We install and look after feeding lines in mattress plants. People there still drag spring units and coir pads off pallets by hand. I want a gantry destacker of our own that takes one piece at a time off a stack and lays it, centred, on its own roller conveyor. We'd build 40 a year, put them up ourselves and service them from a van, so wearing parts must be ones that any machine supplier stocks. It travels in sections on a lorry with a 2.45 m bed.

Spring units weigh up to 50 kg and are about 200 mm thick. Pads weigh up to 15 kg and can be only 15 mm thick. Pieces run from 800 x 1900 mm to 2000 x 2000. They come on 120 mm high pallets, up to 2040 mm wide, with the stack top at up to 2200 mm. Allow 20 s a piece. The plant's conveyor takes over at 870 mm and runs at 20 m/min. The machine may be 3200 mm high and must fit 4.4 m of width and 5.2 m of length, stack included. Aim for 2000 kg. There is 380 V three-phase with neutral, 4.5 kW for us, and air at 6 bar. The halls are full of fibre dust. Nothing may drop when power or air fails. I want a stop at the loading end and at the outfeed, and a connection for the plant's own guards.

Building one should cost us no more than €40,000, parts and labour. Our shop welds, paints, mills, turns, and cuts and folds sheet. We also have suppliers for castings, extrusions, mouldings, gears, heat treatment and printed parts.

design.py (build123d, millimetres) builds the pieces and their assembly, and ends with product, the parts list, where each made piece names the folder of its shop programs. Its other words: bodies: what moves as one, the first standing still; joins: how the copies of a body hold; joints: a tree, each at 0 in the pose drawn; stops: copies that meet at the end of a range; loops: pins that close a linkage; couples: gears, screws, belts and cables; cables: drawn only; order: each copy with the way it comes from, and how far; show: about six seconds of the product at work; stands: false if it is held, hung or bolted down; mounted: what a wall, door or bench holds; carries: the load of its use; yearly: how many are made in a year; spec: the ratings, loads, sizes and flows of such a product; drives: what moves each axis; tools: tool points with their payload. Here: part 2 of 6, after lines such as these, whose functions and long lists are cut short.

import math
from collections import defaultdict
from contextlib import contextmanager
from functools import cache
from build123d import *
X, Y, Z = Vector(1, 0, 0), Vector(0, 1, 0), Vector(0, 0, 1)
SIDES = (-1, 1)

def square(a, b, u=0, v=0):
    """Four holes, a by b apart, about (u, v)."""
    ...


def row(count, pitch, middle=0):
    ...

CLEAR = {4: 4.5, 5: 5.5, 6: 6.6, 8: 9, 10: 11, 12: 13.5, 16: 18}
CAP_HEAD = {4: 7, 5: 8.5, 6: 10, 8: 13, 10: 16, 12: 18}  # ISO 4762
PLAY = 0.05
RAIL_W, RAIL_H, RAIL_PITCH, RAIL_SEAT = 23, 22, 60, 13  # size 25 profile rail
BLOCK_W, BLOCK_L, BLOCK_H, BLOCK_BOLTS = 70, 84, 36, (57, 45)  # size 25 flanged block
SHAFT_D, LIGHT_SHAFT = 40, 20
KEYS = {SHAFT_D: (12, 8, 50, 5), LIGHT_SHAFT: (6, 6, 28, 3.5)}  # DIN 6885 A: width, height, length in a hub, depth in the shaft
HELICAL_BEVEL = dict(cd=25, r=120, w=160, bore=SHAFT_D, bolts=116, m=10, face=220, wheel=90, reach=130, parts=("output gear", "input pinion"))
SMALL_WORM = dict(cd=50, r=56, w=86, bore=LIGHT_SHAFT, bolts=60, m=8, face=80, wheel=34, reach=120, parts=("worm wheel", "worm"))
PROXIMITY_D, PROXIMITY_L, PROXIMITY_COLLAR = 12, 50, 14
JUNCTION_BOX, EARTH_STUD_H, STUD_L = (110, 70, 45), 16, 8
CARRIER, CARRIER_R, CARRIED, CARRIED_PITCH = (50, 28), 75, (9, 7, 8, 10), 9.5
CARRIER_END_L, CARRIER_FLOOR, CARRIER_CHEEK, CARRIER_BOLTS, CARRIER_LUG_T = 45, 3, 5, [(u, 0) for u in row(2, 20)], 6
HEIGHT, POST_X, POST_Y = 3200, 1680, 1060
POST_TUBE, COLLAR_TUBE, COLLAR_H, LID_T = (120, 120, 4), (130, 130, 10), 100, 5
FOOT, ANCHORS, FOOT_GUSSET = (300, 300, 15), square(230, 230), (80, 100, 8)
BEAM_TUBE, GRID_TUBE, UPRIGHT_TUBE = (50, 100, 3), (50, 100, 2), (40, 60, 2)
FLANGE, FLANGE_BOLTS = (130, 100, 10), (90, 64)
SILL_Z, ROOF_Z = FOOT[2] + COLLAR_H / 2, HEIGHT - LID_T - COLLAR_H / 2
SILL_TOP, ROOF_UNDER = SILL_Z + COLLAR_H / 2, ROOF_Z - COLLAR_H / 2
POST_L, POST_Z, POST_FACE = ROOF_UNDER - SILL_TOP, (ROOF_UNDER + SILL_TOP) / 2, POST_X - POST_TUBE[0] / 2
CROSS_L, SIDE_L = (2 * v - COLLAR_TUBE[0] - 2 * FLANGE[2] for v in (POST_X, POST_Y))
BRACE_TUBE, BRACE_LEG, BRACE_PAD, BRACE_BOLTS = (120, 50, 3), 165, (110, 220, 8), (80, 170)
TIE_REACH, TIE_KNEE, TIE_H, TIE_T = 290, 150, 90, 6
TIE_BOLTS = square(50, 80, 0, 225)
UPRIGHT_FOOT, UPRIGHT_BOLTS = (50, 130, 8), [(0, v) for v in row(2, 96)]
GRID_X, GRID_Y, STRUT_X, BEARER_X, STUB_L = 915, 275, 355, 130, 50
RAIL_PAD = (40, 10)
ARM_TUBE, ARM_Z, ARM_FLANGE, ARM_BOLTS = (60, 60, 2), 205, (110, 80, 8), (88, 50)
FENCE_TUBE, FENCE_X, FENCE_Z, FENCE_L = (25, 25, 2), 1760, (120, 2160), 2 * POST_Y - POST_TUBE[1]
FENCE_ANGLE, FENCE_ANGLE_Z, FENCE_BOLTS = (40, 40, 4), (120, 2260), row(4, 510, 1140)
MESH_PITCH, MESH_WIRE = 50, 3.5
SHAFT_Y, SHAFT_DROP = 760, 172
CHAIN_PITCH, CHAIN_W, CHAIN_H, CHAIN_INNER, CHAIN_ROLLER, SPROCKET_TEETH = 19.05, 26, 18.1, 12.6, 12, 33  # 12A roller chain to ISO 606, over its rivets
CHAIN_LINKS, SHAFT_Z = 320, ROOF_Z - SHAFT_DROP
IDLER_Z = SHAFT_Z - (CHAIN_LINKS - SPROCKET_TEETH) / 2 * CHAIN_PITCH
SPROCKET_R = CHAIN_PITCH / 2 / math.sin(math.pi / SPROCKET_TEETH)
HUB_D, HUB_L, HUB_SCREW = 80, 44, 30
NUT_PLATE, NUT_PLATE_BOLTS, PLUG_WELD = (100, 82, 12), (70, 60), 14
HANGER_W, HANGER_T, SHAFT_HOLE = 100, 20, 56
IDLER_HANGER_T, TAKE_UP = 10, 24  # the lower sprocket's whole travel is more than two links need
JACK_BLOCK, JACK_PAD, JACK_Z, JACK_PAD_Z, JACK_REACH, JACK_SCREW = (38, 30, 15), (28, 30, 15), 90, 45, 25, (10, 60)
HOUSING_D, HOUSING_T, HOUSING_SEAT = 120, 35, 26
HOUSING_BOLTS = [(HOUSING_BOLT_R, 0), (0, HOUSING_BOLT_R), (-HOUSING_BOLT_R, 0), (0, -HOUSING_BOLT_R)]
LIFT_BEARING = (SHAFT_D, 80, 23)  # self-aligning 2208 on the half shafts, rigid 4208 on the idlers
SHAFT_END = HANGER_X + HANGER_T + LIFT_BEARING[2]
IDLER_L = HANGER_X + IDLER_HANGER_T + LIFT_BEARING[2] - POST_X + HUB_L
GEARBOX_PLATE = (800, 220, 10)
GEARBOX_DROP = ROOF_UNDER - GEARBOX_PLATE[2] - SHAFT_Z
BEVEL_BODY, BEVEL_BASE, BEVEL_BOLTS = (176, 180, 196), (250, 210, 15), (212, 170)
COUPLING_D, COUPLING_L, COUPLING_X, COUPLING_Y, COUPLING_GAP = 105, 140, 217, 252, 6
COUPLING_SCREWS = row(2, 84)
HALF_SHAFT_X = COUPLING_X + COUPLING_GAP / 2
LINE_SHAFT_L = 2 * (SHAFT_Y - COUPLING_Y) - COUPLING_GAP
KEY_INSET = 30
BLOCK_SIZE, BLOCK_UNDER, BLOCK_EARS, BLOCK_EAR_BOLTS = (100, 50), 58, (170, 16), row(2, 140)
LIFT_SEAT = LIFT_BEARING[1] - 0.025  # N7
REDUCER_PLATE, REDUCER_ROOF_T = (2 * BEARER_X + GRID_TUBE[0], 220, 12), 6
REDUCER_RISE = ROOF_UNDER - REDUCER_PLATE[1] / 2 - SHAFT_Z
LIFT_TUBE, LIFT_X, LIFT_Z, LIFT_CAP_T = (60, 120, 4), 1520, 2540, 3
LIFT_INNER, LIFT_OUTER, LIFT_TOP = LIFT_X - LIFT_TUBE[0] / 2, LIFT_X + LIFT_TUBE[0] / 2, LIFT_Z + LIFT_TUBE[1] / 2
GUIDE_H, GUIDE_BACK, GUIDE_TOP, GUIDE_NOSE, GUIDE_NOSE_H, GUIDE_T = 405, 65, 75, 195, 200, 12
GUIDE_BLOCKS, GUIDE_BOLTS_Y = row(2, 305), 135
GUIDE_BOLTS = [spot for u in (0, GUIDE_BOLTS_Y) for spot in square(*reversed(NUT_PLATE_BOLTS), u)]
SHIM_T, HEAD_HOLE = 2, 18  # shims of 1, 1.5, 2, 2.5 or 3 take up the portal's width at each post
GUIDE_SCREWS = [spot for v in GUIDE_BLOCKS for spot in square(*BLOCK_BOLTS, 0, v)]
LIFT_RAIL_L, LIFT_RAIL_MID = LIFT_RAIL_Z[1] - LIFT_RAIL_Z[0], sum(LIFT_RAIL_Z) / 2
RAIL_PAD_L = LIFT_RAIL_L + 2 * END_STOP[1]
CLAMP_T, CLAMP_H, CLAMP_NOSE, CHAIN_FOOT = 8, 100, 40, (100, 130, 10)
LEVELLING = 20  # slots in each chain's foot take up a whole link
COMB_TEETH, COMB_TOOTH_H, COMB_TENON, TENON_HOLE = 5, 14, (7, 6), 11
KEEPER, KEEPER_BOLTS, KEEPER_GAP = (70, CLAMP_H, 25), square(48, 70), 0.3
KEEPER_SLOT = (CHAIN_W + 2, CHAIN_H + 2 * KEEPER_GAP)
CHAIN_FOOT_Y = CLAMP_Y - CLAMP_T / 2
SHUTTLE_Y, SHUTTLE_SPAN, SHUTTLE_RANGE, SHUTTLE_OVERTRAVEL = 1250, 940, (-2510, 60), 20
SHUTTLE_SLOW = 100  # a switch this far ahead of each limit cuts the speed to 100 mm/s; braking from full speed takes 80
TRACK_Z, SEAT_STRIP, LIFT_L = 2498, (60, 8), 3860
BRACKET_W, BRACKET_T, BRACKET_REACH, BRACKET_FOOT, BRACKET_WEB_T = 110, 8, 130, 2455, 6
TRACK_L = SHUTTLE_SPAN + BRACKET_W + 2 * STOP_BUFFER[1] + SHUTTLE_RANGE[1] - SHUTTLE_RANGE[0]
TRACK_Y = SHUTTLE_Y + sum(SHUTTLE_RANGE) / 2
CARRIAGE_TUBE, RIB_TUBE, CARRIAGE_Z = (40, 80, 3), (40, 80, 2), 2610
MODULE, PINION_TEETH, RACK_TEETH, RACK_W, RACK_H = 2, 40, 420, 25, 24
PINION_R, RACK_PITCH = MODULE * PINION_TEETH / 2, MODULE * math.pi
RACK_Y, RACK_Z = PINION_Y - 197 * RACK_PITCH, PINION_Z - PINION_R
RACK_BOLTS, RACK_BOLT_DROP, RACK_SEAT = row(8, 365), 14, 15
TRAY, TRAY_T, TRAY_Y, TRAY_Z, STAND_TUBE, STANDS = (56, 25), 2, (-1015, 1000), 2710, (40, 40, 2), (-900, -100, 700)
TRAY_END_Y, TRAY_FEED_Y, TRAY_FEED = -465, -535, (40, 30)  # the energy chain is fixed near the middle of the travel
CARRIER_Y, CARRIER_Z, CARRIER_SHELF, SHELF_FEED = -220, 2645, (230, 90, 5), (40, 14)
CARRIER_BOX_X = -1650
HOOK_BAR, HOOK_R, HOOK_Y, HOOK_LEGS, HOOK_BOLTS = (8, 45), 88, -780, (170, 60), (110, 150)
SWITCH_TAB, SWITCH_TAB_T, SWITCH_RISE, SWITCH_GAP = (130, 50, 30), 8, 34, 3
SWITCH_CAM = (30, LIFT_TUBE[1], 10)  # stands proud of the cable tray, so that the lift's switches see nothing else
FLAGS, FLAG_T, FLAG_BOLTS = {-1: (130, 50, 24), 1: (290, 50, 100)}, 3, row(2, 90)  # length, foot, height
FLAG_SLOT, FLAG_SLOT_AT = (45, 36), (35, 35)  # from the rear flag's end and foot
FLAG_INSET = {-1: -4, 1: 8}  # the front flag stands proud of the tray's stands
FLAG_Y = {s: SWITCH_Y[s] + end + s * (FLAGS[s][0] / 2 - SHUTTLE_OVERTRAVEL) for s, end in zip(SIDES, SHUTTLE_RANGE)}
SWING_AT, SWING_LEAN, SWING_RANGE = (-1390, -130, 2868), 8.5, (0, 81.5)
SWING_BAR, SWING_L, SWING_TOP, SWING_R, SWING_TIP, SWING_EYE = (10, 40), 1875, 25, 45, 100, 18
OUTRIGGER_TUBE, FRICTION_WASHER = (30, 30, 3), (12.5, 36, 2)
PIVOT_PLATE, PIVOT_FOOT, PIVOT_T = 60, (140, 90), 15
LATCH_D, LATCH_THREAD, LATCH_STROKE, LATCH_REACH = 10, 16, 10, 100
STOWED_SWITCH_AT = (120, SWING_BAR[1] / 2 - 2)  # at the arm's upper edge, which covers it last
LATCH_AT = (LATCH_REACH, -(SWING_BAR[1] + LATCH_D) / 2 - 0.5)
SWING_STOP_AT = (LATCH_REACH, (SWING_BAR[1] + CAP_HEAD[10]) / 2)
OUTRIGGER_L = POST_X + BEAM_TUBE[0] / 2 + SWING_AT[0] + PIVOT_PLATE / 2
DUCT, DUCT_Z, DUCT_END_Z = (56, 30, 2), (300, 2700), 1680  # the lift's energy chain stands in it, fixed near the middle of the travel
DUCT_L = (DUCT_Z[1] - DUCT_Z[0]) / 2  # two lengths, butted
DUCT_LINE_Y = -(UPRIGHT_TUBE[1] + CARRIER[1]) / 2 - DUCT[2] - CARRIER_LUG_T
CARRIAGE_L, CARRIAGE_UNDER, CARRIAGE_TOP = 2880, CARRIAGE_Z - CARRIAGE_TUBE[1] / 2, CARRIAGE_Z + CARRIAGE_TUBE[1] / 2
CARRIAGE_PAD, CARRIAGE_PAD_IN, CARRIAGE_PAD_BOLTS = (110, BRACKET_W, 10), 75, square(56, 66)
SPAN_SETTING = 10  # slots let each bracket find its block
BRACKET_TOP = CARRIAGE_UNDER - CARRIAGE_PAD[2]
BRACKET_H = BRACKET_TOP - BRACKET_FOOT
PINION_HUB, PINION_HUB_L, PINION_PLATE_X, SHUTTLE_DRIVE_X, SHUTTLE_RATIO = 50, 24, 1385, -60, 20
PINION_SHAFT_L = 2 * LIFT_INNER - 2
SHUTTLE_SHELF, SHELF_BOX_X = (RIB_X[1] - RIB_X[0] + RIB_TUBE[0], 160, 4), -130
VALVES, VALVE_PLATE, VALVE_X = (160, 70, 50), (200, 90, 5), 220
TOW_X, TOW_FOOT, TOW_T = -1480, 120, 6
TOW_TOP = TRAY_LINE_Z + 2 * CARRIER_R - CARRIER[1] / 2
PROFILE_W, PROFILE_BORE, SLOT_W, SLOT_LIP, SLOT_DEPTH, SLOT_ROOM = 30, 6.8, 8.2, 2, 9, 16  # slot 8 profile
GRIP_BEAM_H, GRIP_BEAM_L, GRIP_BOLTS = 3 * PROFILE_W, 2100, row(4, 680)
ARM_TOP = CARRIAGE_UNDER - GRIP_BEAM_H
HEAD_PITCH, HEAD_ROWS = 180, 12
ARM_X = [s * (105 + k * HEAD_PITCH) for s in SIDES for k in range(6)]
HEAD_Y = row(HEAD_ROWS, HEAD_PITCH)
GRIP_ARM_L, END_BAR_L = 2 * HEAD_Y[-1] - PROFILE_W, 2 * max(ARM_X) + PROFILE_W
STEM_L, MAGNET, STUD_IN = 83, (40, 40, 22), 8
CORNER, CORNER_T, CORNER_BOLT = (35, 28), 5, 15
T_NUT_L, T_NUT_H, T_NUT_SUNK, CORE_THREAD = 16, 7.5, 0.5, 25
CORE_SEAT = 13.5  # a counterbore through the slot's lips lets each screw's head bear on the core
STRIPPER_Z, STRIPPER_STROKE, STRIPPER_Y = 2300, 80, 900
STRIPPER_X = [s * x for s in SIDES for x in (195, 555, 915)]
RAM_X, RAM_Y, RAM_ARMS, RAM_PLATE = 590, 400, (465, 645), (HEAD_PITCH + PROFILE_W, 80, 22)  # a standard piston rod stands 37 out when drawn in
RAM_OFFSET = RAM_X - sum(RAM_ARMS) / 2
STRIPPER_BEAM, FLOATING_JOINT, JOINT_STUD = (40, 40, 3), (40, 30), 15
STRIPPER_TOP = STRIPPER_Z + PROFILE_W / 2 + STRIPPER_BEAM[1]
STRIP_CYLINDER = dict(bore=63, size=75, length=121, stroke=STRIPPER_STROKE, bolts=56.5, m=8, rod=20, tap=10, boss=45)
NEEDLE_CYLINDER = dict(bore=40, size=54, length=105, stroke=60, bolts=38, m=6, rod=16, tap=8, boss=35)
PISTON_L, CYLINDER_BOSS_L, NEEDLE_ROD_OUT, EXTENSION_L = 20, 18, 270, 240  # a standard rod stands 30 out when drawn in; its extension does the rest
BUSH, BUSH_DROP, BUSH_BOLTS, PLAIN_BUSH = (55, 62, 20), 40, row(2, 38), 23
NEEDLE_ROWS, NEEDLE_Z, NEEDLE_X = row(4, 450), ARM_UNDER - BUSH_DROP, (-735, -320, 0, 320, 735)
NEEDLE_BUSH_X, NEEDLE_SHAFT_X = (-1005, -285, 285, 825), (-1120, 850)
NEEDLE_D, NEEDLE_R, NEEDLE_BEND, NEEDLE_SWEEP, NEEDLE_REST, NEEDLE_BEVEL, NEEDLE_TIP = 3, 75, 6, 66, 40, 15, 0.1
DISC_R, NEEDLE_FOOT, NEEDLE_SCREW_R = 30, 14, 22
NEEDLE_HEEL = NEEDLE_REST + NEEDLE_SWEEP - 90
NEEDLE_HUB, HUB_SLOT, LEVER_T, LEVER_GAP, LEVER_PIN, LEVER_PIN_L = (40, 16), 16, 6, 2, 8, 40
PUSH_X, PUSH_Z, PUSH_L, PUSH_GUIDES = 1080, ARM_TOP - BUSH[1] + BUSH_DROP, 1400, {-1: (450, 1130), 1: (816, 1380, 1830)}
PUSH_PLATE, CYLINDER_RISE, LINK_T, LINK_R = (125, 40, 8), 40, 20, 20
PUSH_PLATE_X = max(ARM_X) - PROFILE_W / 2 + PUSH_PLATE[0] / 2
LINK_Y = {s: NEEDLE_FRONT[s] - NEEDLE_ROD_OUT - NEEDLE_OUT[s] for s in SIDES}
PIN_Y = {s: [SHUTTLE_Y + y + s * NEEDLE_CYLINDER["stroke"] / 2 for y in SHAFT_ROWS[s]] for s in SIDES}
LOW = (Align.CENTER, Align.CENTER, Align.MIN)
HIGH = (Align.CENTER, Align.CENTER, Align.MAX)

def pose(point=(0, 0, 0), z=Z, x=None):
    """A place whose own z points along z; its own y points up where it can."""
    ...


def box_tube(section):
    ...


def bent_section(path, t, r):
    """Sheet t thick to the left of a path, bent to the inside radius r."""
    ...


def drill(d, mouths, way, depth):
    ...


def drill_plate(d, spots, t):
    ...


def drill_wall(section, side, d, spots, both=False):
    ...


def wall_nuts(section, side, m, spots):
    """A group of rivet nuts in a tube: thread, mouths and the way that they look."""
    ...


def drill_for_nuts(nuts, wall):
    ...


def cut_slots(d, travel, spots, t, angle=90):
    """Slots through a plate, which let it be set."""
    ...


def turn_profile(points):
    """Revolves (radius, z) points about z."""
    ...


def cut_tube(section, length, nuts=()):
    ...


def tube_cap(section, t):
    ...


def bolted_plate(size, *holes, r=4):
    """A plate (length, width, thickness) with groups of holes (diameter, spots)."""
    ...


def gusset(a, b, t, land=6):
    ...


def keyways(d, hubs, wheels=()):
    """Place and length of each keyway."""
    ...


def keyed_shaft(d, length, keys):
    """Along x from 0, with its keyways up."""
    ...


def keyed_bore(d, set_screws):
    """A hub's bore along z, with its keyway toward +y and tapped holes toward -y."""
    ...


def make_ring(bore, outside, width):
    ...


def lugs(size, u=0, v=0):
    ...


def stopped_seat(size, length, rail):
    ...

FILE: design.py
def make_rail_pad():
    return stopped_seat(RAIL_PAD, RAIL_PAD_L, LIFT_RAIL_L)


def make_fence_angle():
    w, h, t = FENCE_ANGLE
    with BuildPart() as p:
        with BuildSketch():
            Polygon((0, 0), (w, 0), (w, t), (t, t), (t, h), (0, h), align=None)
        extrude(amount=(FENCE_ANGLE_Z[1] - FENCE_ANGLE_Z[0]) / 2, both=True)
        middle = sum(FENCE_ANGLE_Z) / 2
        drill(CLEAR[6], [(FENCE_X - POST_X - POST_TUBE[0] / 2, 0, z - middle) for z in FENCE_BOLTS], Y, t)
        drill(CLEAR[6], [(0, FENCE_X - POST_X - POST_TUBE[0] / 2, z - middle) for z in FENCE_BOLTS], X, t)
    return p.part


def make_beam_flange():
    return bolted_plate(FLANGE, (CLEAR[10], square(*FLANGE_BOLTS)))


CROSS_BEAM_NUTS = [wall_nuts(BEAM_TUBE, X, 10, [spot for s in SIDES for spot in square(*reversed(FLANGE_BOLTS), 0, s * GRID_X)]),
                   wall_nuts(BEAM_TUBE, X, 8, [(u, s * (POST_X - v)) for s in SIDES for u, v in TIE_BOLTS])]
SIDE_NUTS = {"Sill beam": [wall_nuts(BEAM_TUBE, Y, 8, UPRIGHT_BOLTS)],
             "Side beam": [wall_nuts(BEAM_TUBE, -Y, 8, UPRIGHT_BOLTS), wall_nuts(BEAM_TUBE, -X, 8, [(u, s * (POST_Y - v)) for s in SIDES for u, v in TIE_BOLTS])]}


def make_cross_beam():
    return cut_tube(BEAM_TUBE, CROSS_L, CROSS_BEAM_NUTS)


def make_nut_plate():
    """Slid into a tube, and plug-welded through its wall."""
    return bolted_plate(NUT_PLATE, (10, square(*NUT_PLATE_BOLTS)))


def drill_for_nut_plates(section, side, bolts, stations):
    drill_wall(section, side, CLEAR[10], [spot for v in stations for spot in square(*bolts, 0, v)])
    drill_wall(section, side, PLUG_WELD, [(0, v) for v in stations])


def side_member(nuts):
    with BuildPart() as p:
        extrude(box_tube(BEAM_TUBE), SIDE_L / 2, both=True)
        drill_for_nuts(nuts, BEAM_TUBE[2])
        drill_for_nut_plates(BEAM_TUBE, X, NUT_PLATE_BOLTS[::-1], row(2, 2 * SHAFT_Y))
    return p.part


def make_side_beam():
    return side_member(SIDE_NUTS["Side beam"])


def make_sill_beam():
    return side_member(SIDE_NUTS["Sill beam"])


def make_knee_brace():
    half = BRACE_LEG / math.sqrt(2)
    with BuildPart() as p:
        extrude(box_tube(BRACE_TUBE), 2 * half, both=True)
        for s in SIDES:
            split(bisect_by=Plane((0, 0, s * half), z_dir=(1, 0, -s)))
    return p.part


def make_brace_pad():
    return bolted_plate(BRACE_PAD, (CLEAR[8], square(*BRACE_BOLTS)))


def tie_path(inset=0):
    face, knee = -BEAM_TUBE[0] / 2 - inset, -TIE_KNEE - inset * math.tan(math.pi / 8)
    return [(face, -TIE_REACH), (face, knee), (knee, face), (-TIE_REACH, face)]


def make_corner_tie():
    """Drawn about the middle of its post."""
    with BuildPart() as p:
        extrude(bent_section(tie_path(), TIE_T, 1.5 * TIE_T), TIE_H / 2, both=True)
        drill(CLEAR[8], [(-BEAM_TUBE[0] / 2, -v, u) for u, v in TIE_BOLTS], -X, TIE_T)
        drill(CLEAR[8], [(-v, -BEAM_TUBE[0] / 2, u) for u, v in TIE_BOLTS], -Y, TIE_T)
    return p.part


def make_corner_web():
    with BuildPart() as p:
        with BuildSketch() as s:
            (a, b, c, d), land = tie_path(TIE_T), 8
            Polygon(a, b, c, d, (d[0], d[1] - land), (a[0] - land, a[1]), align=None)
            fillet([s.vertices().sort_by_distance(v)[0] for v in (b, c)], 4 * TIE_T)
        extrude(amount=TIE_T / 2, both=True)
    return p.part


def make_upright():
    with BuildPart() as p:
        extrude(box_tube(UPRIGHT_TUBE), POST_L / 2 - UPRIGHT_FOOT[2], both=True)
    return p.part


def make_upright_foot():
    return bolted_plate(UPRIGHT_FOOT, (CLEAR[8], UPRIGHT_BOLTS))


def make_grid_rail():
    return cut_tube(GRID_TUBE, 2 * (POST_Y - FLANGE[2]) - BEAM_TUBE[0])


def make_grid_bar():
    return cut_tube(GRID_TUBE, 2 * GRID_X - GRID_TUBE[0])


def make_grid_strut():
    return cut_tube(GRID_TUBE, SHAFT_Y - GRID_Y - GRID_TUBE[0])


def make_grid_stub():
    return cut_tube(GRID_TUBE, STUB_L)


def make_grid_gusset():
    return gusset((GEARBOX_PLATE[1] - GRID_TUBE[0]) / 2 - 5, GRID_TUBE[1] - 6, FOOT_GUSSET[2])


def make_reducer_bearer():
    return cut_tube(GRID_TUBE, 2 * GRID_Y - GRID_TUBE[0])


def make_reducer_roof():
    return bolted_plate((2 * BEARER_X - GRID_TUBE[0], 2 * GRID_Y - GRID_TUBE[0], REDUCER_ROOF_T), r=10)


def make_reducer_plate():
    g = HELICAL_BEVEL
    return bolted_plate(REDUCER_PLATE, (CLEAR[10], square(g["bolts"], g["bolts"], 0, -REDUCER_RISE)), (60, [(0, -REDUCER_RISE)]))


def make_gearbox_plate():
    return bolted_plate(GEARBOX_PLATE, (10, square(*BEVEL_BOLTS) + [(s * STRUT_X, v) for s in SIDES for v in BLOCK_EAR_BOLTS]), r=10)


def make_arm_flange():
    return bolted_plate(ARM_FLANGE, (CLEAR[6], square(*ARM_BOLTS)))


def make_fence_rail():
    return cut_tube(FENCE_TUBE, FENCE_L - 2 * FENCE_TUBE[0])


STILE_NUTS = [wall_nuts(FENCE_TUBE, Y, 5, [(0, z - sum(FENCE_Z) / 2) for z in FENCE_BOLTS])]


def make_fence_stile():
    return cut_tube(FENCE_TUBE, FENCE_Z[1] - FENCE_Z[0], STILE_NUTS)


def make_fence_mullion():
    return cut_tube(FENCE_TUBE, FENCE_Z[1] - FENCE_Z[0] - 2 * FENCE_TUBE[0])


def make_fence_mesh():
    """Two layers of wires, welded where they cross; drawn square."""
    wide, high = FENCE_L - FENCE_TUBE[0], FENCE_Z[1] - FENCE_Z[0] - FENCE_TUBE[0]
    with BuildPart() as p:
        with GridLocations(MESH_PITCH, 0, int(wide / MESH_PITCH), 1):
            Box(MESH_WIRE, high, MESH_WIRE, align=LOW)
        with Locations((0, 0, MESH_WIRE)), GridLocations(0, MESH_PITCH, 1, int(high / MESH_PITCH)):
            Box(wide, MESH_WIRE, MESH_WIRE, align=LOW)
    return p.part


# ---- Lift drive
def hanger_blank(length, t):
    with BuildSketch() as s:
        Circle(HOUSING_D / 2)
        Rectangle(HANGER_W, length, align=(Align.CENTER, Align.MIN))
    extrude(s.sketch, t)
    drill_plate(SHAFT_HOLE, [(0, 0)], t)
    drill_plate(8, HOUSING_BOLTS, t)


def make_hanger_plate():
    with BuildPart() as p:
        hanger_blank(SHAFT_DROP + BEAM_TUBE[1] / 2, HANGER_T)
        drill_plate(CLEAR[10], square(*NUT_PLATE_BOLTS, 0, SHAFT_DROP), HANGER_T)
    return p.part


def make_idler_hanger():
    """Hangs toward +y, with open lower slots and a window for the jack block."""
    drop, (across, along) = IDLER_Z - SILL_Z, NUT_PLATE_BOLTS
    with BuildPart() as p:
        hanger_blank(IDLER_Z - TAKE_UP / 2 - 2, IDLER_HANGER_T)
        cut_slots(CLEAR[10], TAKE_UP, [(u, drop - along / 2) for u in row(2, across)], IDLER_HANGER_T)
        cut_slots(CLEAR[10], 2 * TAKE_UP, [(u, drop + (along + TAKE_UP) / 2) for u in row(2, across)], IDLER_HANGER_T)
        with BuildSketch():
            with Locations((0, IDLER_Z - JACK_Z - JACK_BLOCK[2] / 2)):
                RectangleRounded(JACK_BLOCK[1] + 8, JACK_BLOCK[2] + TAKE_UP + 8, 4)
        extrude(amount=IDLER_HANGER_T, mode=Mode.SUBTRACT)
    return p.part


def make_jack_block():
    """Welded on the sill; its screw pushes the pad on the idler hanger down."""
    return bolted_plate(JACK_BLOCK, (JACK_SCREW[0], [(JACK_REACH - JACK_BLOCK[0] / 2, 0)]), r=0)


def make_jack_pad():
    return bolted_plate(JACK_PAD, r=0)


def make_bearing_housing():
    seat, deep, lip, rim = LIFT_SEAT / 2, LIFT_BEARING[2], SHAFT_HOLE / 2, HOUSING_D / 2
    with BuildPart() as p:
        turn_profile([(seat + 1, 0), (rim - 1, 0), (rim, 1), (rim, HOUSING_T - 2), (rim - 2, HOUSING_T), (lip + 1, HOUSING_T), (lip, HOUSING_T - 1), (lip, deep), (seat, deep), (seat, 1)])
        drill_plate(CLEAR[8], HOUSING_BOLTS, HOUSING_T)
        drill(14, [(u, v, HOUSING_T) for u, v in HOUSING_BOLTS], -Z, HOUSING_T - HOUSING_SEAT)
    return p.part


def block_outline():
    w, ear, top, neck = BLOCK_SIZE[0] / 2, BLOCK_EARS[0] / 2, GEARBOX_DROP, GEARBOX_DROP - BLOCK_EARS[1]
    with BuildSketch() as s:
        Polygon((-w, -BLOCK_UNDER), (w, -BLOCK_UNDER), (w, neck), (ear, neck), (ear, top), (-ear, top), (-ear, neck), (-w, neck), align=None)
        fillet(s.vertices().filter_by(lambda v: abs(v.X) < ear - 1), 12)
    return s.sketch


def make_bearing_block():
    with BuildPart() as p:
        extrude(block_outline(), -BLOCK_SIZE[1])
        drill(SHAFT_HOLE, [(0, 0, 0)], -Z, BLOCK_SIZE[1])
        drill(LIFT_SEAT, [(0, 0, 0)], -Z, LIFT_BEARING[2])
        chamfer(p.edges().filter_by(GeomType.CIRCLE).group_by(Axis.Z)[-1].sort_by(SortBy.RADIUS)[-1], 0.4)
        drill(CLEAR[10], [(u, GEARBOX_DROP, -BLOCK_SIZE[1] / 2) for u in BLOCK_EAR_BOLTS], -Y, BLOCK_EARS[1])
    return p.part


HALF_SHAFT_KEYS = keyways(SHAFT_D, (KEY_INSET, POST_X - HALF_SHAFT_X - (HUB_L - CHAIN_W / 2) / 2))
LINE_SHAFT_KEYS = keyways(SHAFT_D, (KEY_INSET, LINE_SHAFT_L - KEY_INSET), [LINE_SHAFT_L / 2])


def make_half_shaft():
    return keyed_shaft(SHAFT_D, SHAFT_END - HALF_SHAFT_X, HALF_SHAFT_KEYS)


def make_line_shaft():
    return keyed_shaft(SHAFT_D, LINE_SHAFT_L, LINE_SHAFT_KEYS)


def make_idler_shaft():
    return keyed_shaft(SHAFT_D, IDLER_L, ())


def make_coupling():
    with BuildPart() as p:
        Cylinder(COUPLING_D / 2, COUPLING_L)
        chamfer(p.edges().filter_by(GeomType.CIRCLE), 3)
        for v in row(2, 22):
            turn_groove = [(COUPLING_D / 2 - 2, v - 1), (COUPLING_D, v - 1), (COUPLING_D, v + 1), (COUPLING_D / 2 - 2, v + 1)]
            with BuildSketch(Plane.XZ):
                Polygon(*turn_groove, align=None)
            revolve(axis=Axis.Z, mode=Mode.SUBTRACT)
        keyed_bore(SHAFT_D, COUPLING_SCREWS)
    return p.part


def sprocket_teeth(pitch_r, teeth, roller):
    with BuildSketch() as s:
        Circle(pitch_r + 0.4 * roller)
        with PolarLocations(pitch_r + roller / 2, teeth):
            SlotCenterToCenter(roller, roller + 0.4, mode=Mode.SUBTRACT)
    return s.sketch


def make_lift_sprocket():
    with BuildPart() as p:
        extrude(sprocket_teeth(SPROCKET_R, SPROCKET_TEETH, CHAIN_ROLLER), CHAIN_INNER / 2 - 0.5, both=True)
        Cylinder(SPROCKET_R - CHAIN_H / 2, CHAIN_W - 4)
        Cylinder(HUB_D / 2, HUB_L, align=HIGH)
        keyed_bore(SHAFT_D, [-HUB_SCREW])
    return p.part


def loop_band(r_in, r_out, span):
    """A closed band round two wheels at x = 0 and x = span."""
    with BuildSketch() as s:
        with Locations((span / 2, 0)):
            SlotCenterToCenter(span, 2 * r_out)
            SlotCenterToCenter(span, 2 * r_in, mode=Mode.SUBTRACT)
    return s.sketch


def roller_chain(pitch_r, span, pitch, width, high, inner, roller, lane=0):
    """Side plates as bands; no rollers where teeth run, which is round the sprockets and in a lane along the strand toward -y."""
    count = int((span - 2 * math.sqrt(2 * pitch_r * roller + roller**2) - roller) / pitch) + 1
    with BuildPart() as p:
        extrude(loop_band(pitch_r - high / 2, pitch_r + high / 2, span), width / 2, both=True)
        extrude(loop_band(pitch_r - high, pitch_r + high, span), inner / 2, both=True, mode=Mode.SUBTRACT)
        with Locations(*[(span / 2, s * pitch_r) for s in SIDES if s > 0 or not lane]), GridLocations(pitch, 0, count, 1):
            Box(0.8 * roller, 0.8 * roller, inner)
        if lane:
            with Locations(*[(span / 2, -pitch_r, s * (inner + lane) / 4) for s in SIDES]), GridLocations(pitch, 0, count, 1):
                Box(0.8 * roller, 0.8 * roller, (inner - lane) / 2)
    return p.part


def make_lift_chain():
    return roller_chain(SPROCKET_R, SHAFT_Z - IDLER_Z, CHAIN_PITCH, CHAIN_W, CHAIN_H, CHAIN_INNER, CHAIN_ROLLER, lane=CLAMP_T + 0.4)


BEVEL_NECK, BEVEL_GEAR = 135, 60


def make_bevel_case():
    """T gearbox: cross shaft along x, input toward +y, hung by its base."""
    w, d, h = BEVEL_BODY
    with BuildPart() as p:
        Box(w, d, h)
        fillet(p.edges(), 10)
        with Locations((0, 0, GEARBOX_DROP)):
            Box(*BEVEL_BASE, align=HIGH)
        for way, reach in ((X, BEVEL_NECK), (-X, BEVEL_NECK), (Y, BEVEL_NECK + 40)):
            with Locations(pose(z=way)):
                for radius, short in ((68, 32), (56, 16), (44, 0)):
                    Cylinder(radius, reach - short, align=LOW)
        for way, out in ((-Y, d / 2), (-Z, h / 2)):
            with BuildSketch(Plane(pose(way * out, way))):
                RectangleRounded(140, 140, 16)
            extrude(amount=5)
            with BuildSketch(Plane(pose(way * out, way))):
                with GridLocations(112, 112, 2, 2):
                    RegularPolygon(9, 6)
            extrude(amount=14)
        Box(2 * BEVEL_GEAR + 10, 2 * BEVEL_GEAR + 2 * PLAY, 2 * BEVEL_GEAR + 10, mode=Mode.SUBTRACT)
        drill(SHAFT_D + 2 * PLAY, [X * -BEVEL_NECK], X, 2 * BEVEL_NECK)
        drill(SHAFT_D + 2 * PLAY, [(0, 0, 0)], Y, 2 * BEVEL_NECK)
        drill(CLEAR[10], [(u, v, GEARBOX_DROP) for u, v in square(*BEVEL_BOLTS)], -Z, BEVEL_BASE[2])
    return p.part


def bevel_shaft(start, end, keys):
    """Along z, with the pitch cone of its gear and its keys."""
    r, gear = SHAFT_D / 2, BEVEL_GEAR - 0.5
    with BuildPart() as p:
        turn_profile([(0, start), (r, start), (r, 36), (35.5, 36), (gear, BEVEL_GEAR), (r, BEVEL_GEAR), (r, end), (0, end)])
        with Locations(*[(0, r - 1, v) for v in keys]):
            Box(*KEYS[SHAFT_D][:3])
    return p.part


def make_bevel_output():
    end = COUPLING_X - COUPLING_GAP / 2
    return bevel_shaft(-end, end, (KEY_INSET - end, end - KEY_INSET))


def make_bevel_input():
    end = COUPLING_Y - COUPLING_GAP / 2
    return bevel_shaft(30, end, (end - KEY_INSET,))


# ---- Lift beams
LIFT_PLATES = [s * y - TRACK_Y for y in (CHAIN_FOOT_Y, POST_Y, POST_Y + GUIDE_BOLTS_Y) for s in SIDES]


def lift_beam_nuts(side):
    nuts = [wall_nuts(LIFT_TUBE, X * side, 6, [(RACK_Z - RACK_BOLT_DROP - LIFT_Z, RACK_Y + v - TRACK_Y) for v in RACK_BOLTS]),
            wall_nuts(LIFT_TUBE, Y, 6, [(0, FLAG_Y[side] + v - TRACK_Y) for v in FLAG_BOLTS])]
    return nuts + [wall_nuts(LIFT_TUBE, -Y, 6, [(0, HOOK_Y + v - TRACK_Y) for v in HOOK_BOLTS])] * (side < 0)


def lift_beam(side):
    """Along z, which points to the rear; side 1 is the right beam."""
    with BuildPart() as p:
        extrude(box_tube(LIFT_TUBE), LIFT_L / 2, both=True)
        drill_for_nuts(lift_beam_nuts(side), LIFT_TUBE[2])
        drill_for_nut_plates(LIFT_TUBE, X * -side, NUT_PLATE_BOLTS, LIFT_PLATES)
    return p.part


def make_left_lift_beam():
    return lift_beam(-1)


def make_right_lift_beam():
    return lift_beam(1)


def make_lift_beam_cap():
    return tube_cap(LIFT_TUBE, LIFT_CAP_T)


def seat_strip(end):
    """Two lengths are butted between two screws, for the beam is longer than the router's table"""
    with BuildPart() as p:
        add(stopped_seat(SEAT_STRIP, LIFT_L, TRACK_L))
        split(bisect_by=Plane((0, RAIL_PITCH / 2, 0), z_dir=Y * end))
    return p.part


def make_seat_strip():
    return seat_strip(-1)


def make_short_seat_strip():
    return seat_strip(1)


def make_guide_plate():
    with BuildPart() as p:
        with BuildSketch():
            half = [(-GUIDE_BACK, -GUIDE_H / 2), (GUIDE_TOP, -GUIDE_H / 2), (GUIDE_NOSE, -GUIDE_NOSE_H / 2)]
            Polygon(*half, *[(u, -v) for u, v in reversed(half)], align=None)
        extrude(amount=GUIDE_T / 2, both=True)
        for d, spots in ((CLEAR[8], GUIDE_SCREWS), (CLEAR[10], GUIDE_BOLTS)):
            drill(d, [(u, v, GUIDE_T / 2) for u, v in spots], -Z, GUIDE_T)
    return p.part


def guide_packing(t):
    return bolted_plate((BLOCK_W + 26, GUIDE_H, t), (CLEAR[8], GUIDE_SCREWS), (HEAD_HOLE, square(*reversed(NUT_PLATE_BOLTS))))


def make_guide_spacer():
    return guide_packing(GUIDE_T - SHIM_T)


def make_guide_shim():
    return guide_packing(SHIM_T)


def make_chain_foot():
    with BuildPart() as p:
        add(bolted_plate(CHAIN_FOOT))
        cut_slots(CLEAR[10], LEVELLING, square(*reversed(NUT_PLATE_BOLTS)), CHAIN_FOOT[2])
    return p.part


def make_chain_bracket():
    """Drawn about the chain, with a row of holes in which the comb's tenons are plug-welded; its foot is toward -x."""
    reach = POST_X - LIFT_OUTER - CHAIN_FOOT[2]
    with BuildPart() as p:
        with BuildSketch() as s:
            with Locations(((CLAMP_NOSE - reach) / 2, 0)):
                Rectangle(reach + CLAMP_NOSE, CLAMP_H)
            fillet(s.vertices().group_by(Axis.X)[-1], 5)
        extrude(amount=CLAMP_T)
        drill_plate(TENON_HOLE, [(0, v) for v in row(COMB_TEETH, CHAIN_PITCH)], CLAMP_T)
        drill_plate(CLEAR[8], KEEPER_BOLTS, CLAMP_T)
    return p.part


def make_chain_comb():
    """A straight sprocket along x: its teeth stand toward +y, each with a roller's seat on both sides, and carry the lift."""
    r, middle = CHAIN_ROLLER / 2 + 0.1, CHAIN_H / 2 + KEEPER_GAP
    with BuildPart() as p:
        with BuildSketch():
            Rectangle(COMB_TEETH * CHAIN_PITCH, COMB_TOOTH_H, align=(Align.CENTER, Align.MIN))
            with GridLocations(CHAIN_PITCH, 0, COMB_TEETH, 1):
                Rectangle(*COMB_TENON, align=(Align.CENTER, Align.MAX))
            with Locations(*[(u, middle) for u in row(COMB_TEETH + 1, CHAIN_PITCH)]):
                Circle(r, mode=Mode.SUBTRACT)
                Polygon((-r, 0), (r, 0), (r + 1, r), (-r - 1, r), align=None, mode=Mode.SUBTRACT)
        extrude(amount=CLAMP_T / 2, both=True)
    return p.part


def make_chain_keeper():
    """Holds the chain on the comb's teeth."""
    with BuildPart() as p:
        Box(*KEEPER, align=HIGH)
        Box(KEEPER_SLOT[0], KEEPER[1], KEEPER_SLOT[1], align=HIGH, mode=Mode.SUBTRACT)
        drill(8, [(u, v, 0) for u, v in KEEPER_BOLTS], -Z, KEEPER[2])
    return p.part


def make_rack():
    """Along x, with its pitch line at y = 0 and a gap in the middle."""
    flank, half = math.tan(math.radians(20)), RACK_TEETH * RACK_PITCH / 2
    tooth = [(-RACK_PITCH / 4 + PLAY - flank * 1.25 * MODULE, -1.25 * MODULE), (-RACK_PITCH / 4 + PLAY + flank * MODULE, MODULE)]
    tooth += [(-u, v) for u, v in reversed(tooth)]
    top = [(middle + u, v) for middle in row(RACK_TEETH, RACK_PITCH) for u, v in tooth]
    with BuildPart() as p:
        with BuildSketch():
            Polygon((-half, MODULE - RACK_H), (half, MODULE - RACK_H), (half, tooth[0][1]), *reversed(top), (-half, tooth[0][1]), align=None)
        extrude(amount=RACK_W)
        drill_plate(CLEAR[6], [(u, -RACK_BOLT_DROP) for u in RACK_BOLTS], RACK_W)
        drill(11, [(u, -RACK_BOLT_DROP, RACK_SEAT) for u in RACK_BOLTS], Z, RACK_W)
    return p.part


TRAY_ENDS = (TRAY_Y[0] + CARRIER_END_L / 2, TRAY_END_Y)
TRAY_NUTS = [(5, [(u, TRAY_T, y - sum(TRAY_Y) / 2) for y in TRAY_ENDS for u, _ in CARRIER_BOLTS], Y)]


def make_cable_tray():
    w, h = TRAY[0] / 2, TRAY[1]
    with BuildPart() as p:
        extrude(bent_section([(-w, h), (-w, 0), (w, 0), (w, h)], TRAY_T, TRAY_T), (TRAY_Y[1] - TRAY_Y[0]) / 2, both=True)
        drill_for_nuts(TRAY_NUTS, TRAY_T)
        with BuildSketch(Plane.XZ):
            with Locations((0, TRAY_FEED_Y - sum(TRAY_Y) / 2)):
                RectangleRounded(*TRAY_FEED, 3)
        extrude(amount=-TRAY_T, mode=Mode.SUBTRACT)
    return p.part


def make_tray_stand():
    return cut_tube(STAND_TUBE, TRAY_Z - LIFT_TOP)


def make_shelf_stand():
    return cut_tube(STAND_TUBE, CARRIER_Z - LIFT_TOP)


SHELF_X = -LIFT_INNER - CARRIER_SHELF[0] / 2 - 10


def make_carrier_shelf():
    """The energy chain ends on it, and its lines go through into the junction box underneath."""
    with BuildPart() as p:
        add(bolted_plate(CARRIER_SHELF, (5, lugs(JUNCTION_BOX, CARRIER_BOX_X - SHELF_X))))
        with BuildSketch():
            with Locations((-POST_X - SHELF_X, DUCT_LINE_Y - 2 * CARRIER_R - CARRIER_Y)):
                RectangleRounded(*SHELF_FEED, 2)
        extrude(amount=CARRIER_SHELF[2], mode=Mode.SUBTRACT)
    return p.part


def u_bar(bar, r, first, second):
    """Flat bar that runs along -x to x = 0, turns down through a half circle and runs back."""
    t, w = bar
    with BuildSketch() as s:
        with Locations((0, -r)):
            Circle(r + t / 2)
            Circle(r - t / 2, mode=Mode.SUBTRACT)
            Rectangle(2 * r, 4 * r, align=(Align.MIN, Align.CENTER), mode=Mode.SUBTRACT)
        for v, length in ((0, first), (-2 * r, second)):
            with Locations((0, v)):
                Rectangle(length, t, align=(Align.MIN, Align.CENTER))
    extrude(s.sketch, w / 2, both=True)


def make_sensor_hook():
    with BuildPart() as p:
        u_bar(HOOK_BAR, HOOK_R, *HOOK_LEGS)
        drill(CLEAR[6], [(u, HOOK_BAR[0] / 2, 0) for u in HOOK_BOLTS], -Y, HOOK_BAR[0])
        drill(6, [(HOOK_LEGS[1] - 15, -2 * HOOK_R - HOOK_BAR[0] / 2, 0)], Y, HOOK_BAR[0])
    return p.part


def make_stud_block(size):
    """Stands on z = 0, on an M6 stud."""
    with BuildPart() as p:
        Box(*size, align=LOW)
        chamfer(p.edges().group_by(Axis.Z)[-1], 2)
        Cylinder(3, STUD_L, align=HIGH)
    return p.part

def switch_flag(side):
    """Stands on a lift beam with its leg toward -x, where the shuttle's limit switch sees it."""
    (length, foot, high), leg = FLAGS[side], FLAG_INSET[side] - LIFT_TUBE[0] / 2
    with BuildPart() as p:
        extrude(bent_section([(leg, high), (leg, 0), (leg + foot, 0)], FLAG_T, FLAG_T), length / 2, both=True)
        drill(CLEAR[6], [(0, 0, v) for v in FLAG_BOLTS], Y, FLAG_T)
        if side > 0:
            with BuildSketch(Plane.YZ.offset(leg)):
                with Locations((FLAG_SLOT_AT[1], FLAG_SLOT_AT[0] - length / 2)):
                    SlotOverall(*FLAG_SLOT)
            extrude(amount=FLAG_T, mode=Mode.SUBTRACT)
    return p.part


def make_front_flag():
    return switch_flag(-1)


def make_rear_flag():
    return switch_flag(1)


SWITCH_RISES = {"Switch tab": [SWITCH_RISE], "Switch arm": [SWITCH_RISE, SWITCH_RISE + SHUTTLE_SLOW]}


def switch_tab(rises):
    """Its foot runs along +x; each switch looks toward -x through its leg."""
    foot, high, wide = SWITCH_TAB
    with BuildPart() as p:
        extrude(bent_section([(0, high + rises[-1] - rises[0]), (0, 0), (foot, 0)], SWITCH_TAB_T, 1.5 * SWITCH_TAB_T), wide / 2, both=True)
        drill(PROXIMITY_D, [(0, rise, 0) for rise in rises], X, SWITCH_TAB_T)
    return p.part


def make_switch_tab():
    return switch_tab(SWITCH_RISES["Switch tab"])


def make_switch_arm():
    return switch_tab(SWITCH_RISES["Switch arm"])


def make_switch_cam():
    return bolted_plate(SWITCH_CAM, r=0)


def make_swing_arm():
    with BuildPart() as p:
        u_bar(SWING_BAR, SWING_R, SWING_L + SWING_TOP, SWING_TIP)
        drill(12.5, [(SWING_L, SWING_BAR[0] / 2, 0)], -Y, SWING_BAR[0])
        drill(SWING_EYE, [(SWING_TIP - SWING_EYE, -2 * SWING_R - SWING_BAR[0] / 2, 0)], Y, SWING_BAR[0])
    return p.part


def make_outrigger():
    return cut_tube(OUTRIGGER_TUBE, OUTRIGGER_L)


# Thread, fine pitch and place, from the pivot: the arm's bolt, its switch, its latch and its stop screw
PIVOT_HOLES = [(12, None, (0, 0)), (PROXIMITY_D, 1, STOWED_SWITCH_AT), (LATCH_THREAD, 1.5, LATCH_AT), (10, None, SWING_STOP_AT)]


def make_swing_pivot():
    """Hangs from the outrigger; the stowed arm lies along its foot, toward +x."""
    half, top, toe, foot = PIVOT_PLATE / 2, ROOF_UNDER - SWING_AT[2], PIVOT_FOOT[0], PIVOT_FOOT[1] / 2
    with BuildPart() as p:
        with BuildSketch() as s:
            Polygon((-half, -foot), (toe, -foot), (toe, foot), (half, foot), (half, top), (-half, top), align=None)
            fillet(s.vertices().filter_by(lambda v: v.Y < top - 1), 12)
        extrude(amount=PIVOT_T)
        for d, _, spot in PIVOT_HOLES:
            drill_plate(d, [spot], PIVOT_T)
    return p.part


def make_stow_latch():
    """Screws into the plate under z = 0; its spring is inside."""
    bore, chamber, thread = LATCH_D / 2 + PLAY, LATCH_D / 2 + 2 + PLAY, LATCH_THREAD / 2
    with BuildPart() as p:
        with BuildSketch():
            RegularPolygon(11, 6, major_radius=False)
            Circle(thread, mode=Mode.SUBTRACT)
        extrude(amount=6)
        turn_profile([(bore, -PIVOT_T), (thread, -PIVOT_T), (thread, 0), (10, 0), (10, 40), (bore, 40), (bore, 14 + LATCH_STROKE), (chamber, 14 + LATCH_STROKE), (chamber, 8), (bore, 8)])
    return p.part


def make_latch_bolt():
    """The rising arm pushes its bevelled nose back; a ring on its tail frees the arm."""
    r, nose = LATCH_D / 2, -PIVOT_T - LATCH_STROKE
    with BuildPart() as p:
        turn_profile([(0, nose), (r, nose), (r, 8), (r + 2, 8), (r + 2, 14), (r, 14), (r, 48), (0, 48)])
        split(bisect_by=Plane((0, r - 1, nose), z_dir=(0, 1, 1)))
        with BuildSketch(Plane.XZ):
            with Locations((0, 62)):
                Circle(18)
                Circle(13, mode=Mode.SUBTRACT)
        extrude(amount=2.5, both=True)
    return p.part


def make_cable_duct():
    w, h, t = DUCT
    with BuildPart() as p:
        extrude(bent_section([(-w / 2, h), (-w / 2, 0), (w / 2, 0), (w / 2, h)], t, t), DUCT_L / 2, both=True)
    return p.part


# ---- Shuttle
def make_carriage_beam():
    with BuildPart() as p:
        extrude(box_tube(CARRIAGE_TUBE), CARRIAGE_L / 2, both=True)
        drill_wall(CARRIAGE_TUBE, -Y, CLEAR[6], [(0, v) for v in GRIP_BOLTS])
        drill_wall(CARRIAGE_TUBE, Y, 14, [(0, v) for v in GRIP_BOLTS])
    return p.part


def make_carriage_rib():
    return cut_tube(RIB_TUBE, SHUTTLE_SPAN - CARRIAGE_TUBE[0])


def make_carriage_bracket():
    with BuildPart() as p:
        extrude(bent_section([(0, -BRACKET_H), (0, 0), (-BRACKET_REACH, 0)], BRACKET_T, 1.5 * BRACKET_T), BRACKET_W / 2, both=True)
        drill(CLEAR[8], [(0, u, v) for u, v in square(*BLOCK_BOLTS, TRACK_Z - BRACKET_TOP)], -X, BRACKET_T)
        with BuildSketch(Plane.XZ):
            with Locations(*[(u - CARRIAGE_PAD_IN, v) for u, v in CARRIAGE_PAD_BOLTS]):
                SlotCenterToCenter(SPAN_SETTING, CLEAR[8])
        extrude(amount=BRACKET_T, mode=Mode.SUBTRACT)
    return p.part


def make_carriage_pad():
    return bolted_plate(CARRIAGE_PAD, (8, CARRIAGE_PAD_BOLTS))


def make_bracket_web():
    a, b, clip = BRACKET_REACH - BRACKET_T, BRACKET_H - BRACKET_T, 2 * BRACKET_T
    with BuildPart() as p:
        with BuildSketch():
            Polygon((0, -clip), (-clip, 0), (-a, 0), (-a, -0.4 * b), (-0.4 * a, -b), (0, -b), align=None)
        extrude(amount=BRACKET_WEB_T / 2, both=True)
    return p.part


def make_shuttle_shelf():
    return bolted_plate(SHUTTLE_SHELF, (5, lugs(JUNCTION_BOX, SHELF_BOX_X)))


def make_valve_plate():
    return bolted_plate(VALVE_PLATE, (5, lugs(VALVES)))


def make_tow_arm():
    """Stands on the carriage, and reaches toward -x over the tray to carry the energy chain's end."""
    high, middle = TOW_TOP - TOW_T - CARRIAGE_TOP, -LIFT_X - TOW_X
    with BuildPart() as p:
        extrude(bent_section([(middle - CARRIER[0] / 2, high), (0, high), (0, 0), (TOW_FOOT, 0)], TOW_T, 1.5 * TOW_T), CARRIER_END_L / 2, both=True)
        drill(5, [(middle + u, high, v) for u, v in CARRIER_BOLTS], Y, TOW_T)
    return p.part


PINION_SHAFT_KEYS = keyways(LIGHT_SHAFT, (20, PINION_SHAFT_L - 20), [PINION_SHAFT_L / 2 + SHUTTLE_DRIVE_X + SMALL_WORM["w"] / 2])
PINION_SCREW = RACK_W + PINION_HUB_L / 2


def make_pinion_shaft():
    return keyed_shaft(LIGHT_SHAFT, PINION_SHAFT_L, PINION_SHAFT_KEYS)


def make_pinion():
    """A tooth points along -y."""
    pressure = math.radians(20)
    base = PINION_R * math.cos(pressure)

    def half_angle(r):
        roll = math.acos(min(base / r, 1))
        return (RACK_PITCH / 4 - PLAY) / PINION_R + math.tan(pressure) - pressure - math.tan(roll) + roll

    radii = [PINION_R + k * MODULE for k in (-1.25, -0.4, 0.3, 1)]
    tooth = [(r, -half_angle(r)) for r in radii] + [(r, half_angle(r)) for r in reversed(radii)]
    outline = [(r * math.sin(a + k * math.tau / PINION_TEETH), -r * math.cos(a + k * math.tau / PINION_TEETH)) for k in range(PINION_TEETH) for r, a in tooth]
    with BuildPart() as p:
        with BuildSketch(Plane.XY.offset(1)):
            Polygon(*outline, align=None)
        extrude(amount=RACK_W - 1)
        with Locations((0, 0, RACK_W)):
            Cylinder(PINION_HUB / 2, PINION_HUB_L, align=LOW)
        keyed_bore(LIGHT_SHAFT, [PINION_SCREW])
    return p.part


# ---- Gripper
@cache
def slot_profile(cells=1):
    """30 wide and so many cells of 30 high, with a bore in each cell and a slot in each face."""
    half = PROFILE_W / 2
    slot = [(SLOT_W / 2, half), (SLOT_W / 2, half - SLOT_LIP), (SLOT_ROOM / 2, half - SLOT_LIP), (SLOT_ROOM / 2, half - 5), (SLOT_W / 2, half - SLOT_DEPTH)]
    middles = row(cells, PROFILE_W)
    with BuildSketch() as s:
        RectangleRounded(PROFILE_W, PROFILE_W * cells, 2)
        for v, angle in [(v, a) for v in middles for a in (90, 270)] + [(middles[-1], 0), (middles[0], 180)]:
            with Locations(Location((0, v, 0), angle)):
                Polygon(*reversed(slot), *[(-a, b) for a, b in slot], align=None, mode=Mode.SUBTRACT)
        with Locations(*[(0, v) for v in middles]):
            Circle(PROFILE_BORE / 2, mode=Mode.SUBTRACT)
        for v in middles[1:]:
            with Locations((0, v - half)):
                Rectangle(PROFILE_W - 5, 9, mode=Mode.SUBTRACT)
    return s.sketch


def profile_bar(length, cells=1, tapped_ends=False, holes=()):
    """Along z; cross holes are counterbored from +x."""
    with BuildPart() as p:
        extrude(slot_profile(cells), length / 2, both=True)
        if tapped_ends:
            for s in SIDES:
                drill(8, [Z * (s * length / 2)], Z * -s, CORE_THREAD)
        if holes:
            for d, depth in ((SLOT_W, PROFILE_W), (CORE_SEAT, SLOT_DEPTH)):
                drill(d, [(PROFILE_W / 2, 0, v) for v in holes], -X, depth)
    return p.part


def make_gripper_beam():
    return profile_bar(GRIP_BEAM_L, cells=3)


def make_gripper_arm():
    return profile_bar(GRIP_ARM_L, tapped_ends=True)


def make_gripper_end_bar():
    return profile_bar(END_BAR_L, holes=ARM_X)


def make_magnet_stem():
    return profile_bar(STEM_L)


def make_stripper_bar():
    return profile_bar(2 * STRIPPER_Y - PROFILE_W, tapped_ends=True)


def make_stripper_beam():
    """Lies across all six bars and takes two piston rods; each screw goes in through the wall opposite its seat."""
    with BuildPart() as p:
        extrude(box_tube(STRIPPER_BEAM), max(STRIPPER_X) + PROFILE_W / 2, both=True)
        for side, m, stations in ((-Y, 6, STRIPPER_X), (Y, 10, row(2, 2 * RAM_X))):
            drill_wall(STRIPPER_BEAM, side, CLEAR[m], [(0, v) for v in stations])
            drill_wall(STRIPPER_BEAM, -side, CAP_HEAD[m] + 1, [(0, v) for v in stations])
    return p.part


def make_floating_joint():
    """Hangs under z = 0 on its stud; its ball and slide are not drawn."""
    (d, length), m = FLOATING_JOINT, STRIP_CYLINDER["tap"]
    with BuildPart() as p:
        Cylinder(d / 2, length, align=HIGH)
        chamfer(p.edges().filter_by(GeomType.CIRCLE), 3)
        Cylinder(m / 2, JOINT_STUD, align=LOW)
        drill(m, [(0, 0, -length)], Z, JOINT_STUD + 3)
    return p.part


def make_stripper_end_bar():
    return profile_bar(2 * max(STRIPPER_X) + PROFILE_W, holes=STRIPPER_X)


def make_magnet():
    with BuildPart() as p:
        Box(*MAGNET, align=HIGH)
        Cylinder(3, STEM_L + STUD_IN, align=LOW)
    return p.part


ARM_NUTS = HEAD_Y[1:-1] + [0] + [y + v for y in NEEDLE_ROWS for v in BUSH_BOLTS]


def slot_nut(length, holes):
    """Lies along z under the lips of a slot whose face is y = 0 and looks toward +y."""
    neck, wing = SLOT_W / 2 - 0.2, SLOT_ROOM / 2 - 0.4
    side = [(neck, -T_NUT_SUNK), (neck, -SLOT_LIP), (wing, -SLOT_LIP), (wing, -4.8), (SLOT_W / 2 + 0.3, -T_NUT_SUNK - T_NUT_H)]
    with BuildPart() as p:
        with BuildSketch():
            Polygon(*reversed(side), *[(-u, v) for u, v in side], align=None)
        extrude(amount=length / 2, both=True)
        drill(6, [(0, -T_NUT_SUNK, v) for v in holes], -Y, T_NUT_H)
    return p.part


def make_corner_bracket():
    """Its legs lie along +x and +y."""
    leg, wide = CORNER
    with BuildPart() as p:
        with BuildSketch():
            Polygon((0, 0), (leg, 0), (leg, CORNER_T), (CORNER_T, leg), (0, leg), align=None)
        extrude(amount=wide / 2, both=True)
        with Locations((CORNER_T, CORNER_T, 0)):
            Box(leg, leg, wide - 8, align=(Align.MIN, Align.MIN, Align.CENTER), mode=Mode.SUBTRACT)
        drill(CLEAR[6], [(leg - 10, 0, 0)], Y, CORNER_T)
        drill(CLEAR[6], [(0, CORNER_BOLT, 0)], X, CORNER_T)
    return p.part


def make_cylinder(c):
    """Stands on its front cap; the rod leaves toward -z."""
    length = c["length"] + c["stroke"]
    with BuildPart() as p:
        with BuildSketch():
            RectangleRounded(c["size"] - 4, c["size"] - 4, 9)
        extrude(amount=length)
        with Locations((0, 0, 0), (0, 0, length - 28)):
            Box(c["size"], c["size"], 28, align=LOW)
        drill(c["bore"], [(0, 0, 30)], Z, c["stroke"] + PISTON_L)
        Cylinder(c["boss"] / 2, CYLINDER_BOSS_L, align=HIGH)
        drill(c["rod"] + 2 * PLAY, [(0, 0, 30)], -Z, 30 + CYLINDER_BOSS_L)
        drill_plate(c["m"], square(c["bolts"], c["bolts"]), 16)
    return p.part


def make_piston_rod(c, out):
    """Drawn fully extended, out beyond the front cap; its end is tapped."""
    with BuildPart() as p:
        turn_profile([(0, -out), (c["rod"] / 2, -out), (c["rod"] / 2, 30), (c["bore"] / 2 - PLAY, 30), (c["bore"] / 2 - PLAY, 30 + PISTON_L), (0, 30 + PISTON_L)])
        drill(c["tap"], [(0, 0, -out)], Z, CORE_THREAD)
    return p.part


RAM_OUT = ARM_TOP + RAM_PLATE[2] - STRIPPER_TOP - FLOATING_JOINT[1]
NEEDLE_ROD_L = NEEDLE_ROD_OUT + NEEDLE_CYLINDER["stroke"] - EXTENSION_L


def make_rod_extension():
    """Along z, tapped at both ends: for the link's screw and for the stud in the piston rod."""
    with BuildPart() as p:
        Cylinder(NEEDLE_CYLINDER["rod"] / 2, EXTENSION_L, align=LOW)
        drill(NEEDLE_CYLINDER["tap"], [(0, 0, 0)], Z, CORE_THREAD)
        drill(NEEDLE_CYLINDER["tap"], [(0, 0, EXTENSION_L)], -Z, CORE_THREAD)
    return p.part


def make_ram_plate():
    c = STRIP_CYLINDER
    return bolted_plate(RAM_PLATE, (CLEAR[6], [(u, 0) for u in row(2, HEAD_PITCH)]), (CLEAR[c["m"]], square(c["bolts"], c["bolts"], RAM_OFFSET)), (c["boss"] + 0.5, [(RAM_OFFSET, 0)]))


def make_bush_block():
    """Hangs under y = 0, with its bore along z."""
    with BuildPart() as p:
        Box(*BUSH, align=(Align.CENTER, Align.MAX, Align.CENTER))
        drill(PLAIN_BUSH, [(0, -BUSH_DROP, BUSH[2] / 2)], -Z, BUSH[2])
        drill(CLEAR[6], [(u, 0, 0) for u in BUSH_BOLTS], -Y, BUSH[1])
    return p.part


def make_plain_bush():
    return make_ring(LIGHT_SHAFT + 0.15, PLAIN_BUSH + 0.06, BUSH[2])


PUSH_PLATE_BOLTS = [(max(ARM_X) - PUSH_PLATE_X, v) for v in row(2, 20)]


def make_push_plate():
    return bolted_plate(PUSH_PLATE, (CLEAR[6], PUSH_PLATE_BOLTS), (6, [(PUSH_X - PUSH_PLATE_X + u, 0) for u in BUSH_BOLTS]))


def make_cylinder_foot():
    return bolted_plate(PUSH_PLATE, (CLEAR[6], PUSH_PLATE_BOLTS))


def make_cylinder_mount():
    bolts, high = NEEDLE_CYLINDER["bolts"], 2 * (CYLINDER_RISE - PUSH_PLATE[2])
    return bolted_plate((high, high, PUSH_PLATE[2]), (CLEAR[6], square(bolts, bolts)), (NEEDLE_CYLINDER["boss"] + 0.5, [(0, 0)]))


LINK_SPAN = ARM_TOP + CYLINDER_RISE - PUSH_Z


def make_push_link():
    with BuildPart() as p:
        with BuildSketch():
            SlotCenterToCenter(LINK_SPAN, 2 * LINK_R, rotation=90)
        extrude(amount=LINK_T)
        drill_plate(CLEAR[8], [(0, v) for v in row(2, LINK_SPAN)], LINK_T)
    return p.part


PIN_HOLES = [y - LINK_Y[s] for s in SIDES for y in PIN_Y[s]]


def make_push_bar():
    """From its tapped end along z; two cross holes serve the left unit, two the right."""
    with BuildPart() as p:
        Cylinder(LIGHT_SHAFT / 2, PUSH_L, align=LOW)
        drill(8, [(0, 0, 0)], Z, CORE_THREAD)
        drill(LEVER_PIN, [(LIGHT_SHAFT / 2, 0, v) for v in PIN_HOLES], -X, LIGHT_SHAFT)
    return p.part


# Where each disc or hub starts, and what is welded to a hub's near or far face: a lever on each side of the push bar; two bare hubs are collars
NEEDLE_HUBS = [(x - NEEDLE_HUB[1] / 2, "Needle disc", 0) for x in NEEDLE_X] + [
    (-PUSH_X - LIGHT_SHAFT / 2 - LEVER_GAP - LEVER_T - NEEDLE_HUB[1], "Needle lever", NEEDLE_HUB[1]),
    (-PUSH_X + LIGHT_SHAFT / 2 + LEVER_GAP + LEVER_T, "Needle lever", -LEVER_T),
    (NEEDLE_BUSH_X[0] - BUSH[2] / 2 - 0.2 - NEEDLE_HUB[1], None, 0), (NEEDLE_BUSH_X[0] + BUSH[2] / 2 + 0.2, None, 0)]
NEEDLE_SLOTS = sorted((x + NEEDLE_HUB[1] / 2 - NEEDLE_SHAFT_X[0], HUB_SLOT) for x, _, _ in NEEDLE_HUBS)


def make_needle_shaft():
    """Each hub's set screw stands in a slot, which times it and carries its torque."""
    return keyed_shaft(LIGHT_SHAFT, NEEDLE_SHAFT_X[1] - NEEDLE_SHAFT_X[0], NEEDLE_SLOTS)


def hub_blank(r):
    """Turned, and tapped toward -y for its set screw."""
    length, bore = NEEDLE_HUB[1], LIGHT_SHAFT / 2 + 0.015
    turn_profile([(bore + 0.5, 0), (r - 1, 0), (r, 1), (r, length - 1), (r - 1, length), (bore + 0.5, length), (bore, length - 0.5), (bore, 0.5)])
    drill(6, [(0, -r, length / 2)], Y, r)


def make_needle_hub():
    with BuildPart() as p:
        hub_blank(NEEDLE_HUB[0] / 2)
    return p.part


def polar(r, degrees):
    return (r * math.cos(math.radians(degrees)), r * math.sin(math.radians(degrees)))


def make_needle_disc():
    """A needle's shank stands in its rim, under a set screw in its face."""
    out = Vector(*polar(1, NEEDLE_HEEL))
    with BuildPart() as p:
        hub_blank(DISC_R)
        drill(NEEDLE_D + 0.1, [out * DISC_R + Z * (NEEDLE_HUB[1] / 2)], -out, DISC_R - NEEDLE_FOOT)
        drill_plate(4, [polar(NEEDLE_SCREW_R, NEEDLE_HEEL)], NEEDLE_HUB[1])
    return p.part


HEEL_ANGLE = math.degrees(math.asin(NEEDLE_BEND / (NEEDLE_R - NEEDLE_BEND)))
NEEDLE_SHANK = (NEEDLE_R - NEEDLE_BEND) * math.cos(math.radians(HEEL_ANGLE)) - NEEDLE_FOOT
NEEDLE_POINT, NEEDLE_WAY = Vector(*polar(NEEDLE_R, -NEEDLE_SWEEP)), Vector(*polar(1, -NEEDLE_SWEEP - 90))
